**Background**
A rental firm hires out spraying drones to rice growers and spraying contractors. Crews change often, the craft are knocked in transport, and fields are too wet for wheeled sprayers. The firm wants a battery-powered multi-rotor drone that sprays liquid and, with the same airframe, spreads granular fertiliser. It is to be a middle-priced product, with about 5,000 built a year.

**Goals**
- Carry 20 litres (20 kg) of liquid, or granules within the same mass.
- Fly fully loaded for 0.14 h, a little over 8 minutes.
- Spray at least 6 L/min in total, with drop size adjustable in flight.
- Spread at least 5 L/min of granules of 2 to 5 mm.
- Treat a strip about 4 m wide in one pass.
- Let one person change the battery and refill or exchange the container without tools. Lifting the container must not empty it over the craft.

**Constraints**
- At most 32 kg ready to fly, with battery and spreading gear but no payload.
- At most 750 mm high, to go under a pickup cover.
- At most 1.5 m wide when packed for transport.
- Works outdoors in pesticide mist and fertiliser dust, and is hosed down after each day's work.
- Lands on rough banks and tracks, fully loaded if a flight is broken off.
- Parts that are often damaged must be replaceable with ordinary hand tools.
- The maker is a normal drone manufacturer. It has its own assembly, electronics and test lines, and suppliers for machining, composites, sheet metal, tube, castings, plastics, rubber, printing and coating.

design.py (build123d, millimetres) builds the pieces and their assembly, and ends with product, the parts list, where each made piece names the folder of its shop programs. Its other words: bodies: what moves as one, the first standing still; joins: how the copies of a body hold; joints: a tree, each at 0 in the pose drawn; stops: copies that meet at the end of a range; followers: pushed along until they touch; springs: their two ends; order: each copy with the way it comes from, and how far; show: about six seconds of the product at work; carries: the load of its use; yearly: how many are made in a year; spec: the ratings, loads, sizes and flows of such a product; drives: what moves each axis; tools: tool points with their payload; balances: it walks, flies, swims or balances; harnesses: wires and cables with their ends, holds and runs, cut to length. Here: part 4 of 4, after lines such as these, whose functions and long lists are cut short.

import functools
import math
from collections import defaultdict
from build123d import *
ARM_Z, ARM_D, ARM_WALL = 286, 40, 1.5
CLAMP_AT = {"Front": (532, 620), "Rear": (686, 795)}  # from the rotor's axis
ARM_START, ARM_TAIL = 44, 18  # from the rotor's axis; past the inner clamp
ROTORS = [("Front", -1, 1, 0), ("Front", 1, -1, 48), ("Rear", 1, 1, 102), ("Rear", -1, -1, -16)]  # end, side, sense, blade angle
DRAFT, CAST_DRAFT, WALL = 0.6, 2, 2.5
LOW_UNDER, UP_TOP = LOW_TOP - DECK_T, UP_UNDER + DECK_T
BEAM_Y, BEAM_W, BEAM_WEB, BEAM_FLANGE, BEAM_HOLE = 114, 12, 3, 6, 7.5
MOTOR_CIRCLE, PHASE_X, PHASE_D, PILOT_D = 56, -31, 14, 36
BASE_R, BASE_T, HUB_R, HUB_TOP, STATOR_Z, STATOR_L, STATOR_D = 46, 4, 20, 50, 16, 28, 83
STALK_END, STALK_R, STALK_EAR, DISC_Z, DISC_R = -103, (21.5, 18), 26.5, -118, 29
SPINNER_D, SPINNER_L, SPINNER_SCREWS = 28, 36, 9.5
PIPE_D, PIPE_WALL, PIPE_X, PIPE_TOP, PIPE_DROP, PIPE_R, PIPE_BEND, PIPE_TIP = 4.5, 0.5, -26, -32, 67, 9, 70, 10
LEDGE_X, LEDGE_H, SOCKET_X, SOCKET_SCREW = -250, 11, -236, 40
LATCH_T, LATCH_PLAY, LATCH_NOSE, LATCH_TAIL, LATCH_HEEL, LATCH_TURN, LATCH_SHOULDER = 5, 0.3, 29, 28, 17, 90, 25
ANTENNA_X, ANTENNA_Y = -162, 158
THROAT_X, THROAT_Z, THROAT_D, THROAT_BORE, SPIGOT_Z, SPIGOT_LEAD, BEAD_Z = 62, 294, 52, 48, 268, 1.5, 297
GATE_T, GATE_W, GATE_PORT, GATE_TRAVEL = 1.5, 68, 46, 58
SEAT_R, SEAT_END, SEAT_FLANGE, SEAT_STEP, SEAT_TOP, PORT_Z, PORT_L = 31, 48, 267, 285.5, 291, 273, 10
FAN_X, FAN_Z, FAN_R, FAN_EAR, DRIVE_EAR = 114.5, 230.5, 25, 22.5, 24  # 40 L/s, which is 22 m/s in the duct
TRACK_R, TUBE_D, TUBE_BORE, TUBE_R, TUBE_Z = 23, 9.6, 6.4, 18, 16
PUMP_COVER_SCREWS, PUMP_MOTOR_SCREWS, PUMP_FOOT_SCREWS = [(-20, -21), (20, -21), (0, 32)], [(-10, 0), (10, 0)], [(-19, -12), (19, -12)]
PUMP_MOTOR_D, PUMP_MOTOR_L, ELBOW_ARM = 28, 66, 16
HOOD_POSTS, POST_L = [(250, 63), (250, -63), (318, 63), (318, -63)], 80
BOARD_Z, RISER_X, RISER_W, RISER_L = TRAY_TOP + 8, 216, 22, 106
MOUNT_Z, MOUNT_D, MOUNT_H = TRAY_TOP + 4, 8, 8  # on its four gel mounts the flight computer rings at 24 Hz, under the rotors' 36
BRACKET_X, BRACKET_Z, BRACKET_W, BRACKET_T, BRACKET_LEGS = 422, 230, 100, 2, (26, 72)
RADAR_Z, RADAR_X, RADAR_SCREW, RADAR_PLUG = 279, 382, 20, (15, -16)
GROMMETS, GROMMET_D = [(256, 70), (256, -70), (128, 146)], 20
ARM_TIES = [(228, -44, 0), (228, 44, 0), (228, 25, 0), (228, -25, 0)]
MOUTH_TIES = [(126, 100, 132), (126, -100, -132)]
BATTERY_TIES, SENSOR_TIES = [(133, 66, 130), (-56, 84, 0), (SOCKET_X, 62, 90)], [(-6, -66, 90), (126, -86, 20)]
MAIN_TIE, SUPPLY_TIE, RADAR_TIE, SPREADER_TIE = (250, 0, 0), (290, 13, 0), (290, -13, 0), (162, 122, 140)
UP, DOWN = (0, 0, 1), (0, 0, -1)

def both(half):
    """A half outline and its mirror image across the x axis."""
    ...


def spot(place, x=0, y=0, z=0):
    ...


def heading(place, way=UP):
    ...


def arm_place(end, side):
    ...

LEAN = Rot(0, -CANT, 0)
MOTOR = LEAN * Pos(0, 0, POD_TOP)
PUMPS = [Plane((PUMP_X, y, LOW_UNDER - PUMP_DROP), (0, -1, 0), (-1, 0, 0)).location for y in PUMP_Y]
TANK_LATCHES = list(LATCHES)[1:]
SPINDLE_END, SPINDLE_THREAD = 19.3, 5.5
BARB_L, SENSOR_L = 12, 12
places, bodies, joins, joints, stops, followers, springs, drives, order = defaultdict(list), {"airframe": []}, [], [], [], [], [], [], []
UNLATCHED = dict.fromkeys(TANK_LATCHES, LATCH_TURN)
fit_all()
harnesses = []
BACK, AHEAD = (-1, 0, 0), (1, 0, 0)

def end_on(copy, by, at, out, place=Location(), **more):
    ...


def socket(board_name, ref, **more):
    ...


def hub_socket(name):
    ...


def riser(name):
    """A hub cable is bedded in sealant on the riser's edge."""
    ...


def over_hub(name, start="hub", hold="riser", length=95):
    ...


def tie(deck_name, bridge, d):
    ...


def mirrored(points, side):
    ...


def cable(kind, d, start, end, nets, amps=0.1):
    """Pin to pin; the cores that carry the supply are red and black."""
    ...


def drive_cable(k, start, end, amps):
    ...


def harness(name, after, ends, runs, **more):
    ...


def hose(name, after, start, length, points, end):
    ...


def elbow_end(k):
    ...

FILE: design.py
def wire_arm(n, end, side):
    pod, controller, front = arm_place(end, side), f"Speed controller board-{n}", end == "Front"
    mouth = -CLAMP_AT[end][1] - ARM_TAIL
    way_in = [660, *mirrored([(196, 46, 278), (187, 70, 290)], side)] if front else [146, *mirrored([(185, 30, 282), (152, 66, 296)], side), "mouth", 792]
    holds = {"riser": riser(f"arm {n}"), "tie": tie("Lower", ARM_TIES[n - 1], 13), "fork": {"at": spot(pod, -90, -5, 3), "along": heading(pod, AHEAD)}}
    if not front:
        holds["mouth"] = tie("Upper", MOUTH_TIES[n - 3], 13)
    harness(f"Arm loom {n}", f"Keyed arm clamp-{2 * n}",
            {"bus": socket("Bus board-1", f"J{n}", keyed="marked sleeve", after="@upper deck"), "hub": hub_socket(f"arm {n}"), "power": socket(controller, "J1", after=controller), "can": socket(controller, "J3", after=controller)},
            [["bus", 95, "tie"], over_hub(f"arm {n}"), ["riser", 85, [254, ARM_TIES[n - 1][1], 284], "tie"],
             {"via": ["tie", *way_in, spot(pod, mouth + 10, 0, 5), spot(pod, -200, -5, 3), "fork"], "cover": "braid"},
             ["fork", 125, spot(pod, -40, -10, -4), spot(pod, -14, -23, -16), "power"], ["fork", 115, spot(pod, -40, 11, 0), spot(pod, -14, 20, -10), "can"]],
            holds=holds, wires=[["+48V", "bus.2", "power.1", "AWG8 silicone red", 33], ["GND", "bus.1", "power.2", "AWG8 silicone black", 33]], cables=[cable("2x0.14 twisted pair cable", 2.6, "hub", "can", ["CANH", "CANL"])])
    harness(f"Motor leads {n}", f"@controller {n}", {"controller": socket(controller, "J2"), "stator": end_on(f"Stator-{n}", "lead", (PHASE_X, 0, STATOR_Z - 5), DOWN, pod * MOTOR)},
            [["controller", 90, spot(pod, -17, 0, -8), spot(pod, -31, 0, 16), "stator"]],
            wires=[[phase, f"controller.{k}", f"stator.{k}", f"AWG10 silicone {colour}", 39] for k, (phase, colour) in enumerate(zip(("U_OUT", "V", "W_OUT"), ("blue", "yellow", "orange")), 1)])
    harness(f"Atomiser lead {n}", f"@controller {n}", {"controller": socket(controller, "J4"), "motor": end_on(f"Atomiser motor-{n}", "lead", (0, 0, STALK_END + WALL + SPINNER_L), UP, pod * LEAN)},
            [["controller", 125, spot(pod, 10, 28, -22), spot(pod, 22, 0, -34), spot(pod, 6, -10, -32), "motor"]],
            wires=[["+48V_A", "controller.1", "motor.1", "AWG24 red", 1.2], ["GND", "controller.2", "motor.2", "AWG24 black", 1.2], ["PWM", "controller.3", "motor.3", "AWG24 yellow", 0.05]])
    hose(f"Spray hose {n}", f"Keyed arm clamp-{2 * n}", elbow_end((3, 6, 8, 1)[n - 1]), 691 if front else 901, [spot(pod, mouth + 10, 0, -12), spot(pod, -200, 0, -11), spot(pod, -60, 0, -8)],
         end_on(f"Feed pipe-{n}", "fitting", (PIPE_X, 0, PIPE_TOP), UP, pod * LEAN, after=f"Feed pipe-{n}"))


def wire_pump(n, pump):
    side, outer = (-1 if n < 3 else 1), n in (1, 4)
    x, y = GROMMETS[0][0], side * (GROMMETS[0][1] + (2.5 if outer else -2.5))
    harness(f"Pump lead {n}", f"@pump {n}", {"hub": hub_socket(f"pump {n}"), "motor": end_on(f"Pump motor-{n}", "lead", (0, 0, -PUMP_MOTOR_L), DOWN, pump)},
            [over_hub(f"pump {n}"), ["riser", 135 if outer else 150, [238, 0.7 * y, 295], [x, y, 275], [x + 2, y, 250], "motor"]], holds={"riser": riser(f"pump {n}")}, cables=[drive_cable(n, "hub", "motor", 0.75)])
    hose(f"Suction hose {n}", "@pump 4", end_on(f"Hose barb-{n}", "fitting", (0, 0, BARB_L), UP, places["Hose barb"][n - 1]), 115 if outer else 33.5, [[75, side * 80, PORT_Z], [102, side * 89, PORT_Z]] if outer else [], elbow_end((2, 4, 5, 7)[n - 1]))


def wire_aerials(side):
    k, (rtk, radio) = (1, (1, 2)) if side < 0 else (2, (4, 3))
    x, y, beam_back = ANTENNA_X, side * ANTENNA_Y, side * (BEAM_Y + 2)
    harness("Right aerials" if side < 0 else "Left aerials", "Flight board-1",
            {"rtk": end_on(f"RTK antenna-{k}", "SMA", (x, y, UP_TOP - 9), DOWN, exit=AHEAD), "radio": end_on(f"Radio antenna-{k}", "SMA", (x, y, LOW_UNDER + 9), UP, exit=AHEAD),
             **{name: socket("Flight board-1", f"J{j}", exit=BACK, keyed="marked sleeve") for name, j in (("receiver", rtk), ("modem", radio))}},
            [["rtk", 90, "rear"], ["radio", 90, "rear"], ["rear", 112, "front", 240, *mirrored([(106, 114, 283), (160, 86, 296), (194, 48, 300)], side), "riser", 115, [232, side * 36, 376], "fork"], ["fork", 88, "receiver"], ["fork", 90, "modem"]],
            holds={**{name: {"by": "tape", "on": f"Side beam-{k}", "at": [u, beam_back, ARM_Z + 4], "along": AHEAD} for name, u in (("rear", -90), ("front", 20))},
                   "riser": {**riser("level"), "at": [RISER_X - RISER_W / 2 + 2.2, side * 38, UP_TOP + WALL / 2]}, "fork": {"at": [268, side * 28, 364], "along": [1, -0.2 * side, -0.6]}},
            cables=[{"kind": "coax RG178", "d": 1.8, "from": a, "to": b} for a, b in (("rtk", "receiver"), ("radio", "modem"))])

def wire_body():
    avionics = ["+12V", "CANH", "CANL", "GND"]
    harness("Battery leads", "Battery socket-1", {"bus": socket("Bus board-1", "J5"), "battery": end_on("Battery socket-1", "lead", (SOCKET_X, 30, 300), (0, 1, 0))},
            [{"via": ["bus", 120, [322, 0, 272], "nose", 160, [190, 8, 292], "front", 215, [96, 96, 294], "side", 220, [-115, 101, 290], [-208, 101, 290], "rear", 33, "battery"], "cover": "braid"}],
            holds={"nose": tie("Lower", MAIN_TIE, 17), **{name: tie("Upper", bridge, 17) for name, bridge in zip(("front", "side", "rear"), BATTERY_TIES)}},
            wires=[["+48V", "bus.1", "battery.1", "AWG4 silicone red", 132], ["GND", "bus.2", "battery.2", "AWG4 silicone black", 132]])
    harness("Hub supply", "Hub board-1", {"bus": socket("Bus board-1", "J6"), "hub": hub_socket("supply")},
            [over_hub("supply", length=80), {"via": ["riser", 95, [245, 13, 280], "tie", 105, [320, 13, 265], [360, 6, 262], "bus"], "cover": "spiral"}], holds={"riser": riser("supply"), "tie": tie("Lower", SUPPLY_TIE, 7.5)},
            wires=[["+48V_HUB>+48V", "bus.2", "hub.2", "AWG16 silicone red", 6.5], ["GND", "bus.1", "hub.1", "AWG16 silicone black", 6.5]])
    harness("Flight link", "Flight board-1", {"hub": socket("Hub board-1", "J15"), "flight": socket("Flight board-1", "J5")}, [{"via": ["hub", 47, [319, 0, 338], "flight"], "cover": "twisted"}],
            wires=[[net, f"hub.{k}", f"flight.{k}", "AWG26 " + colour, 0.4] for k, (net, colour) in enumerate(zip(avionics, ("red", "yellow", "green", "black")), 1)])
    harness("Radar loom", "Hub board-1", {"ahead": end_on("Obstacle radar-1", "M8 4", (BRACKET_X - 6, RADAR_PLUG[1], RADAR_Z - RADAR_PLUG[0]), BACK), "down": end_on("Terrain radar-1", "lead", (RADAR_X - 27.3, -10, BRACKET_Z - 10), BACK),
                                          "hub ahead": hub_socket("obstacle radar"), "hub down": hub_socket("terrain radar")},
            [over_hub("obstacle radar", "hub ahead", "riser 1"), over_hub("terrain radar", "hub down", "riser 2"), *([hold, 95, [245, -13, 280], "tie"] for hold in ("riser 1", "riser 2")),
             ["tie", 100, [335, -16, 263], "ahead"], ["tie", 90, [326, -10, 248], "down"]],
            holds={"riser 1": riser("obstacle radar"), "riser 2": riser("terrain radar"), "tie": tie("Lower", RADAR_TIE, 7)},
            cables=[cable("4x0.14 twisted pair cable", 3.4, "hub " + name, name, [f"+12V_{k}", *avionics[1:]], 0.25) for k, name in ((2, "ahead"), (3, "down"))])
    x, y = GROMMETS[2]
    harness("Spreader loom", "@pump 4", {"roller": end_on("Roller motor-1", "lead", (0, 0, -58), DOWN, places["Roller motor"][0]), "fan": end_on("Spreader fan-1", "lead", (-FAN_R - 1.5, 0, -20), BACK, places["Spreader fan"][0]),
                                              "hub roller": hub_socket("roller"), "hub fan": hub_socket("fan")},
            [["roller", 170, [85, 145, 205], [x - 2, y + 2.5, 250], [x + 6, y - 2, 274], "tie"], ["fan", 185, [70, 112, 232], [96, 136, 234], [x - 4, y - 2.5, 248], [x + 4, y - 6, 274], "tie"], ["tie", 120, [176, 98, 288], [170, 55, 302], "fork"],
             over_hub("roller", "hub roller", "riser 1"), over_hub("fan", "hub fan", "riser 2"), ["riser 1", 55, "fork"], ["riser 2", 58, "fork"]],
            holds={"riser 1": riser("roller"), "riser 2": riser("fan"), "tie": tie("Lower", SPREADER_TIE, 8.2), "fork": {"at": [186, 32, 298], "along": [1, -0.8, -0.2]}},
            cables=[drive_cable(5, "hub roller", "roller", 0.55), cable("4x0.34 cable", 4.2, "hub fan", "fan", ["+48V_6", "GND", "PWM6", "TACH6"], 2.7)])
    harness("Level sensor lead", "@pump 4", {"sensor": end_on("Level sensor-1", "lead", (0, 0, SENSOR_L), UP, places["Level sensor"][0]), "hub": hub_socket("level")},
            [["sensor", 78, [-5, -16, 276], [-7, -38, 274], "rear", 105, [12, -100, 280], "beam", 80, "front", 160, [150, -50, 300], [205, -20, 296], "riser"], over_hub("level")],
            holds={"riser": riser("level"), "beam": {"by": "tape", "on": "Side beam-1", "at": [THROAT_X, BEAM_WEB + 1.6 - BEAM_Y, ARM_Z], "along": AHEAD},
                   **{name: tie("Lower", bridge, 3.2) for name, bridge in zip(("rear", "front"), SENSOR_TIES)}}, cables=[cable("3x0.14 cable", 3, "hub", "sensor", ["+12V_1", "GND", "LEVEL"])])


def wire_all():
    for n, (end, side, *_) in enumerate(ROTORS, 1):
        wire_arm(n, end, side)
    for n, pump in enumerate(PUMPS, 1):
        wire_pump(n, pump)
    for side in (-1, 1):
        wire_aerials(side)
    wire_body()


wire_all()


# ---------------------------------------------------------------- Product

def made(folder, material, finish, **more):
    return {"folder": folder, "material": material, "finish": finish, **more}


def unit(name, material, finish, grams, *threads, **more):
    return {"bought": name, "material": material, "finish": finish, "grams": grams, **({"threads": list(threads)} if threads else {}), **more}


def thread(male, d, pitch, z0, z1, x=0, y=0):
    return {"male": male, "d": d, "pitch": pitch, "from": [x, y, z0], "to": [x, y, z1]}


def spin(turns, spraying=0, spreading=0):
    return {**{f"rotor {n}": 360 * turns * row[2] for n, row in enumerate(ROTORS, 1)}, **{f"atomiser {n}": 720 * spraying for n in range(1, 5)},
            **{f"pump {n}": 180 * spraying * (1 if n < 3 else -1) for n in range(1, 5)}, "granule roller": 90 * spreading, "spreader fan": 720 * spreading}


RED, BLACK, COAT, ANODISED = "#c8142e", "black plastic", "black paint", "#202226 anodised"
ROTOR_MOTOR = "frameless outrunner motor 8328, sensorless brushless, 80 rpm/V, 48 V 3200 W, 6.5 N m"
SPINNER = "sealed brushless motor 2836 with driver and Hall sensors, 48 V 60 W, 16000 rpm"
PUMP_MOTOR = "brushless planetary gear motor 28 mm with driver and Hall encoder, 10:1, 48 V 35 W, 700 rpm, 0.36 N m"
ROLLER_MOTOR = "brushless planetary gear motor 32 mm with driver and Hall encoder, 51:1, 48 V 25 W, 100 rpm, 1.5 N m"
POWER_SOCKET = "two-pole blade battery socket 60 V 150 A, 300 A peak"
PLUNGER = "ball plunger M5 x 12, slot, stainless steel, hardened ball, 6 to 12 N"
FAN = "brushless motor with 50 mm impeller and duct, driver and Hall sensor, 48 V 130 W, 36000 rpm"

product = {
    "name": "Agricultural spraying drone (quadcopter)",
    "yearly": 5000,
    "pieces": {
        "Lower deck": made("lower_deck", "aluminium 6061-T6", ANODISED),
        "Upper deck": made("upper_deck", "aluminium 6061-T6", ANODISED),
        "Side beam": made("side_beam", "aluminium 6063-T6", ANODISED),
        "Rear cross member": made("rear_cross_member", "aluminium 6063-T6", ANODISED),
        "Middle cross member": made("middle_cross_member", "aluminium 6063-T6", ANODISED),
        "Front web": made("front_web", "aluminium 6063-T6", ANODISED),
        "Rear web": made("rear_web", "aluminium 6063-T6", ANODISED),
        "Arm clamp": made("arm_clamp", "aluminium A380", COAT),
        "Keyed arm clamp": made("keyed_arm_clamp", "aluminium A380", COAT),
        "Front arm": made("front_arm", "aluminium 6061-T6", ANODISED),
        "Rear arm": made("rear_arm", "aluminium 6061-T6", ANODISED),
        "Leg socket": made("leg_socket", "aluminium A380", COAT),
        "Skid": made("skid", "aluminium 6061-T6", COAT),
        "Skid sleeve": made("skid_sleeve", "rubber EPDM", "black rubber"),
        "Motor mount": made("motor_mount", "aluminium A380", RED + " paint"),
        "Mount cap": made("mount_cap", "aluminium A380", RED + " paint"),
        "Pod cover": made("pod_cover", "ASA", RED + " plastic"),
        "Controller case": made("controller_case", "aluminium A380", COAT),
        "Controller cover": made("controller_cover", "PA6-GF30 V0", BLACK),
        "Speed controller board": made("controller_board", "FR4", "green"),
        "Thermal pad": made("thermal_pad", "silicone", "grey rubber"),  # a soft, ceramic-filled grade
        "Motor base": made("motor_base", "aluminium A380", RED + " paint"),
        "Motor bell": made("motor_bell", "aluminium A380", RED + " paint"),
        "Motor shaft": made("motor_shaft", "stainless steel 420", "steel"),
        "Blade clamp": made("blade_clamp", "aluminium 6061-T6", ANODISED),
        "Propeller blade CCW": made("blade_ccw", "PA6-GF30", BLACK),
        "Propeller blade CW": made("blade_cw", "PA6-GF30", BLACK),
        "Atomiser stalk": made("atomiser_stalk", "PA6-GF30", BLACK),
        "Atomiser disc": made("atomiser_disc", "acetal (POM)", BLACK),
        "Feed pipe": made("feed_pipe", "brass C260", "brass"),
        "Battery sleeve": made("battery_sleeve", "PA6-GF30", BLACK),
        "Battery latch": made("battery_latch", "PA6-GF30", BLACK),
        "Tank": made("tank", "HDPE", "#a9c945 plastic"),
        "Tank top": made("tank_top", "HDPE", "#dfe9f0 plastic"),
        "Tank cap": made("tank_cap", "PP", "white plastic"),
        "Cap gasket": made("cap_gasket", "foam", "black rubber"),  # closed-cell polyethylene foam
        "Tank seat": made("tank_seat", "PP-GF30", BLACK),
        "Seal retainer": made("seal_retainer", "PP-GF30", BLACK),
        "Strainer": made("strainer", "PP-GF30", BLACK),
        "Outlet valve": made("outlet_valve", "acetal (POM)", "white plastic"),
        "Valve seal": made("valve_seal", "rubber FKM", "black rubber"),
        "Valve spring": made("valve_spring", "stainless steel 304", "stainless steel"),
        "Valve bridge": made("valve_bridge", "PP-GF30", BLACK),
        "Gate": made("gate", "stainless steel 316", "dark grey paint"),  # a PTFE coat
        "Spreader right half": made("spreader_right", "PP", BLACK),
        "Spreader left half": made("spreader_left", "PP", BLACK),
        "Outlet vanes": made("outlet_vanes", "PP", BLACK),
        "Granule roller": made("granule_roller", "aluminium 6063-T6", ANODISED),
        "Pump housing": made("pump_housing", "PA6-GF30", BLACK),
        "Pump cover": made("pump_cover", "PA6-GF30", BLACK),
        "Roller carrier": made("roller_carrier", "PA6-GF30", BLACK),
        "Pump roller": made("pump_roller", "acetal (POM)", "white plastic"),
        "Hood": made("hood", "ASA", RED + " plastic"),
        "Avionics tray": made("avionics_tray", "PC-ABS V0", BLACK),
        "Flight computer case": made("flight_case", "aluminium A380", "aluminium"),
        "Hub board": made("hub_board", "FR4", "green"),
        "Flight board": made("flight_board", "FR4", "green"),
        "Bus board": made("bus_board", "FR4", "green"),
        "Nose shell": made("nose_shell", "ASA", "#303236 plastic"),
        "Radar bracket": made("radar_bracket", "aluminium 5052-H32", ANODISED),
        "Handle": made("handle", "aluminium A380", COAT),
        "Stator": unit(ROTOR_MOTOR, "electrical steel M270-35A", "copper", 560),
        "Magnet ring": unit(ROTOR_MOTOR, "steel", "steel", 240),
        "Motor bearing outer ring": {"bought": "BEARING 6002"},  # with two rubber seals
        "Motor bearing inner ring": {"bought": "BEARING 6002"},
        "Preload wave washer": unit("wave spring washer 18.6 x 15.3 x 0.25, 25 N", "stainless spring steel 301", "steel", 0.2),
        "Circlip": unit("shaft circlip DIN 471 15 x 1, groove 14.3 x 1.1", "stainless spring steel 301", "steel", 0.7, flexible=True),
        "Controller potting": unit("two-part silicone potting resin, flame-retardant", "silicone", "black rubber", 48),
        "Clamp spacer": unit("aluminium round spacer M4 x 16, plain, outside 8", "aluminium", COAT, 1.5),
        "Friction washer": unit("PTFE washer 8.2 x 28 x 1.5", "PTFE", "dark grey plastic", 1.8),
        "Blade bolt": unit("shoulder screw 8 x 25, M6, hardened", "stainless steel 420", "stainless steel", 17, thread(True, 6, 1, -25, -36)),
        "Atomiser motor": unit(SPINNER, "aluminium", COAT, 77, *[thread(False, 3, 0.5, 0, -7, *at) for at in both([(0, SPINNER_SCREWS)])]),
        "Atomiser motor shaft": unit(SPINNER, "stainless steel 420", "steel", 3, thread(True, 3, 0.5, SPINDLE_END, SPINDLE_END + SPINDLE_THREAD)),
        "Pump motor": unit(PUMP_MOTOR, "steel", COAT, 162, *[thread(False, 3, 0.5, 0, -7, *at) for at in PUMP_MOTOR_SCREWS]),
        "Pump motor shaft": unit(PUMP_MOTOR, "steel", "steel", 8),
        "Pump tube": unit("peristaltic pump tube 9.6 x 6.4, chemical-resistant", "TPE", "#e6dcb4 plastic", 6, tube=TUBE_D, flexible=True),
        "Roller pin": {"bought": "ISO2338 4x20", "finish": "stainless steel"},
        "Roller bush": unit("sintered bronze bush 4 x 8 x 8", "sintered bronze", "bronze", 2),
        "Hose elbow": unit("barbed reducing elbow 6.4 to 4", "PP", BLACK, 1.6),
        "Hose barb": unit("hose barb M6 to 4, with sealing coat", "stainless steel 316", "stainless steel", 3.5, thread(True, 6, 1, 0, -PORT_L)),
        "Level sensor": unit("hydrostatic liquid level sensor M6, 0 to 10 kPa gauge, gel-protected, NPN output set to 0.4 kPa, with sealing coat, 12 V", "PPSU", BLACK, 6, thread(True, 6, 1, 0, -PORT_L)),
        "Gate seal": {"bought": "ORING 57x3", "material": "rubber FKM"},
        "Throat seal": {"bought": "ORING 51.5x3", "material": "rubber FKM"},
        "Vent valve": unit("snap-in duckbill vent valve for a 6 mm hole", "rubber FKM", "black rubber", 1),
        "Roller motor": unit(ROLLER_MOTOR, "steel", COAT, 205),
        "Roller motor shaft": unit(ROLLER_MOTOR, "steel", "steel", 9),
        "Spreader fan": unit(FAN, "PA6-GF30", BLACK, 80),
        "Spreader fan impeller": unit(FAN, "PA6-GF30", BLACK, 25),
        "Cut-off brush": unit("nylon strip brush, back 5 x 5, 18 high, cut to 110", "PA6", BLACK, 6),
        "Roller stub axle": {"bought": "ISO2338 6x30", "finish": "stainless steel"},
        "Roller bearing outer ring": {"bought": "BEARING 626"},  # stainless, with two rubber seals
        "Roller bearing inner ring": {"bought": "BEARING 626"},
        "Battery": unit("lithium polymer battery 13S, 48.1 V 24 Ah, with management and protection board, thermistor, fuse and switch", "PC-ABS", "#25262c plastic", 8100),
        "Battery socket": unit(POWER_SOCKET, "PA6-GF30 V0", BLACK, 66),
        "Battery contact": unit(POWER_SOCKET, "copper", "brass", 12),
        "RTK antenna": unit("helical RTK antenna, M10 base with SMA socket", "ASA", BLACK, 45, thread(True, 10, 1, 0, -9)),
        "Radio antenna": unit("radio antenna, M10 base with SMA socket", "ASA", "dark grey plastic", 25, thread(True, 10, 1, 0, -9)),
        "Obstacle radar": unit("sealed obstacle radar 24 GHz, CAN, 12 V 3 W", "PBT-GF30", BLACK, 95, *[thread(False, 4, 0.7, 0, 10, *at) for at in both([(0, RADAR_SCREW)])]),
        "Terrain radar": unit("sealed terrain radar 24 GHz, CAN, 12 V 2 W", "PBT-GF30", BLACK, 85, *[thread(False, 4, 0.7, 0, 10, *at) for at in both([(0, RADAR_SCREW)])]),
        "Grommet": unit("push-in cable bush, soft, hole 20, bore 16.8", "rubber EPDM", "black rubber", 2),
        "Phase wire bush": unit("push-in cable bush, soft, hole 14, bore 12", "silicone", "black rubber", 0.4),
        "Arm root bush": unit("ribbed push-in cable bush, soft, for tube 40 x 1.5, bore 34", "rubber EPDM", "black rubber", 2),
        "Deck spacer": unit("aluminium round spacer M5 x 50, plain, outside 10", "aluminium", COAT, 7.6),
        "Hood post": unit("hexagon standoff M4 x 80, male and female", "aluminium", "aluminium", 9, thread(True, 4, 0.7, 0, -8), thread(False, 4, 0.7, POST_L, POST_L - 10)),
        "Gel mount": unit("silicone gel vibration mount 8 x 8, M3 stud and tapped insert, 0.5 N/mm", "silicone", "grey rubber", 1.2, thread(True, 3, 0.5, 0, -4), thread(False, 3, 0.5, MOUNT_H, MOUNT_H - 3.6)),
        "Latch screw": unit("shoulder screw 5 x 25, M4", "stainless steel 304", "stainless steel", 6.4, thread(True, 4, 0.7, -LATCH_SHOULDER, -LATCH_SHOULDER - 8)),
        "Latch wave washer": unit("wave spring washer 10 x 5.3 x 0.15, free height 1.2, 20 N", "stainless spring steel 301", "steel", 0.1),
        "Ball plunger body": unit(PLUNGER, "stainless steel 304", "stainless steel", 1.4, thread(True, 5, 0.8, -12, 0)),
        "Ball plunger ball": unit(PLUNGER, "stainless steel 420", "stainless steel", 0.11),
        "Clinch nut M4": {"bought": "CLINCH M4", "finish": "stainless steel"},
        "Standoff M3x10": {"bought": "STANDOFF M3x10", "finish": "stainless steel"},
        "Insert M3x4": {"bought": "INSERT M3x4"},
        "Antenna nut": {"bought": "ISO4035 M10x1", "finish": "stainless steel"},  # fine pitch, to ISO 8675
        "Lock nut M3": {"bought": "ISO10511 M3", "finish": "stainless steel"},
        "Lock nut M4": {"bought": "ISO10511 M4", "finish": "stainless steel"},
        "Lock nut M5": {"bought": "ISO7040 M5", "finish": "stainless steel"},
        "Lock nut M6": {"bought": "ISO7040 M6", "finish": "stainless steel"},
        "Washer M5": {"bought": "ISO7089 M5", "finish": "stainless steel"},
        "Washer M6": {"bought": "ISO7089 M6", "finish": "stainless steel"},
        "Washer M8": {"bought": "ISO7089 M8", "finish": "stainless steel"},
        # Liquid thread lock would crack the covers: screws that pass through them, and all M3, come with a nylon patch.
        # The M5 screws in the leg sockets, the latch screw and the set screw go in with thread lock
        "Screw M3x8": {"bought": "ISO7380 M3x8", "finish": "stainless steel"},
        "Screw M3x12": {"bought": "ISO4762 M3x12", "finish": "stainless steel"},
        "Screw M3x16": {"bought": "ISO4762 M3x16", "finish": "stainless steel"},
        "Screw M4x8, nylon patch": {"bought": "ISO7380 M4x8", "finish": "stainless steel"},
        "Screw M4x10, nylon patch": {"bought": "ISO7380 M4x10", "finish": "stainless steel"},
        "Screw M4x12, thread lock": {"bought": "ISO4762 M4x12", "finish": "stainless steel"},
        "Screw M4x20, thread lock": {"bought": "ISO4762 M4x20", "finish": "stainless steel"},
        "Screw M4x35, thread lock": {"bought": "ISO4762 M4x35", "finish": "stainless steel"},
        "Screw M4x40": {"bought": "ISO4762 M4x40", "finish": "stainless steel"},
        "Screw M5x65": {"bought": "ISO4762 M5x65", "finish": "stainless steel"},
        "Set screw M4x8": {"bought": "ISO4026 M4x8", "finish": "stainless steel"},
        "Tapping screw 2.9x9.5": {"bought": "TAPPING 2.9x9.5", "finish": "stainless steel"},
        "Tapping screw 2.9x13": {"bought": "TAPPING 2.9x13", "finish": "stainless steel"},
        "Tapping screw 4.2x13": {"bought": "TAPPING 4.2x13", "finish": "stainless steel"},
        "Tapping screw 4.2x19": {"bought": "TAPPING 4.2x19", "finish": "stainless steel"},
    },
    "bodies": bodies,
    "joins": joins,
    "joints": joints,
    "stops": stops,
    "followers": followers,
    "springs": springs,
    "drives": drives,
    "order": order,
    "harnesses": harnesses,
    "balances": True,
    "tools": [{"on": "Tank-1", "at": [THROAT_X, 0, THROAT_Z], "payload_kg": 20}],
    "carries": [{"on": ["Tank-1"], "newtons": 200}],
    "show": [
        {"move": spin(2), "seconds": 1},
        {"move": spin(6, 4), "seconds": 2, "steady": True},
        {"move": UNLATCHED, "seconds": 0.3},
        {"move": {"container": 160}, "seconds": 0.6},
        {"move": {"gate": GATE_TRAVEL}, "seconds": 0.4},
        {"move": {"container": 0}, "seconds": 0.6},
        {"move": dict.fromkeys(TANK_LATCHES, 0), "seconds": 0.3},
        {"move": spin(10, 4, 4), "seconds": 2, "steady": True},
    ],
    "spec": {
        "grams": 31000,  # estimate: 21.4 kg empty, 8.1 kg of battery and 1.5 kg of spreader
        "size": [None, None, 670],
        "volts": 48.1, "watts": 6350, "run_hours": 0.14, "use": "outdoor", "rpm": 2800,
        "flows": [{"of": "water", "bar": 0.04, "in": [THROAT_X, THROAT_BORE / 4, THROAT_Z], "out": spot(places["Hose barb"][1], z=BARB_L - 1), "open": {"gate": 0}, "bore": 3}],
    },
}
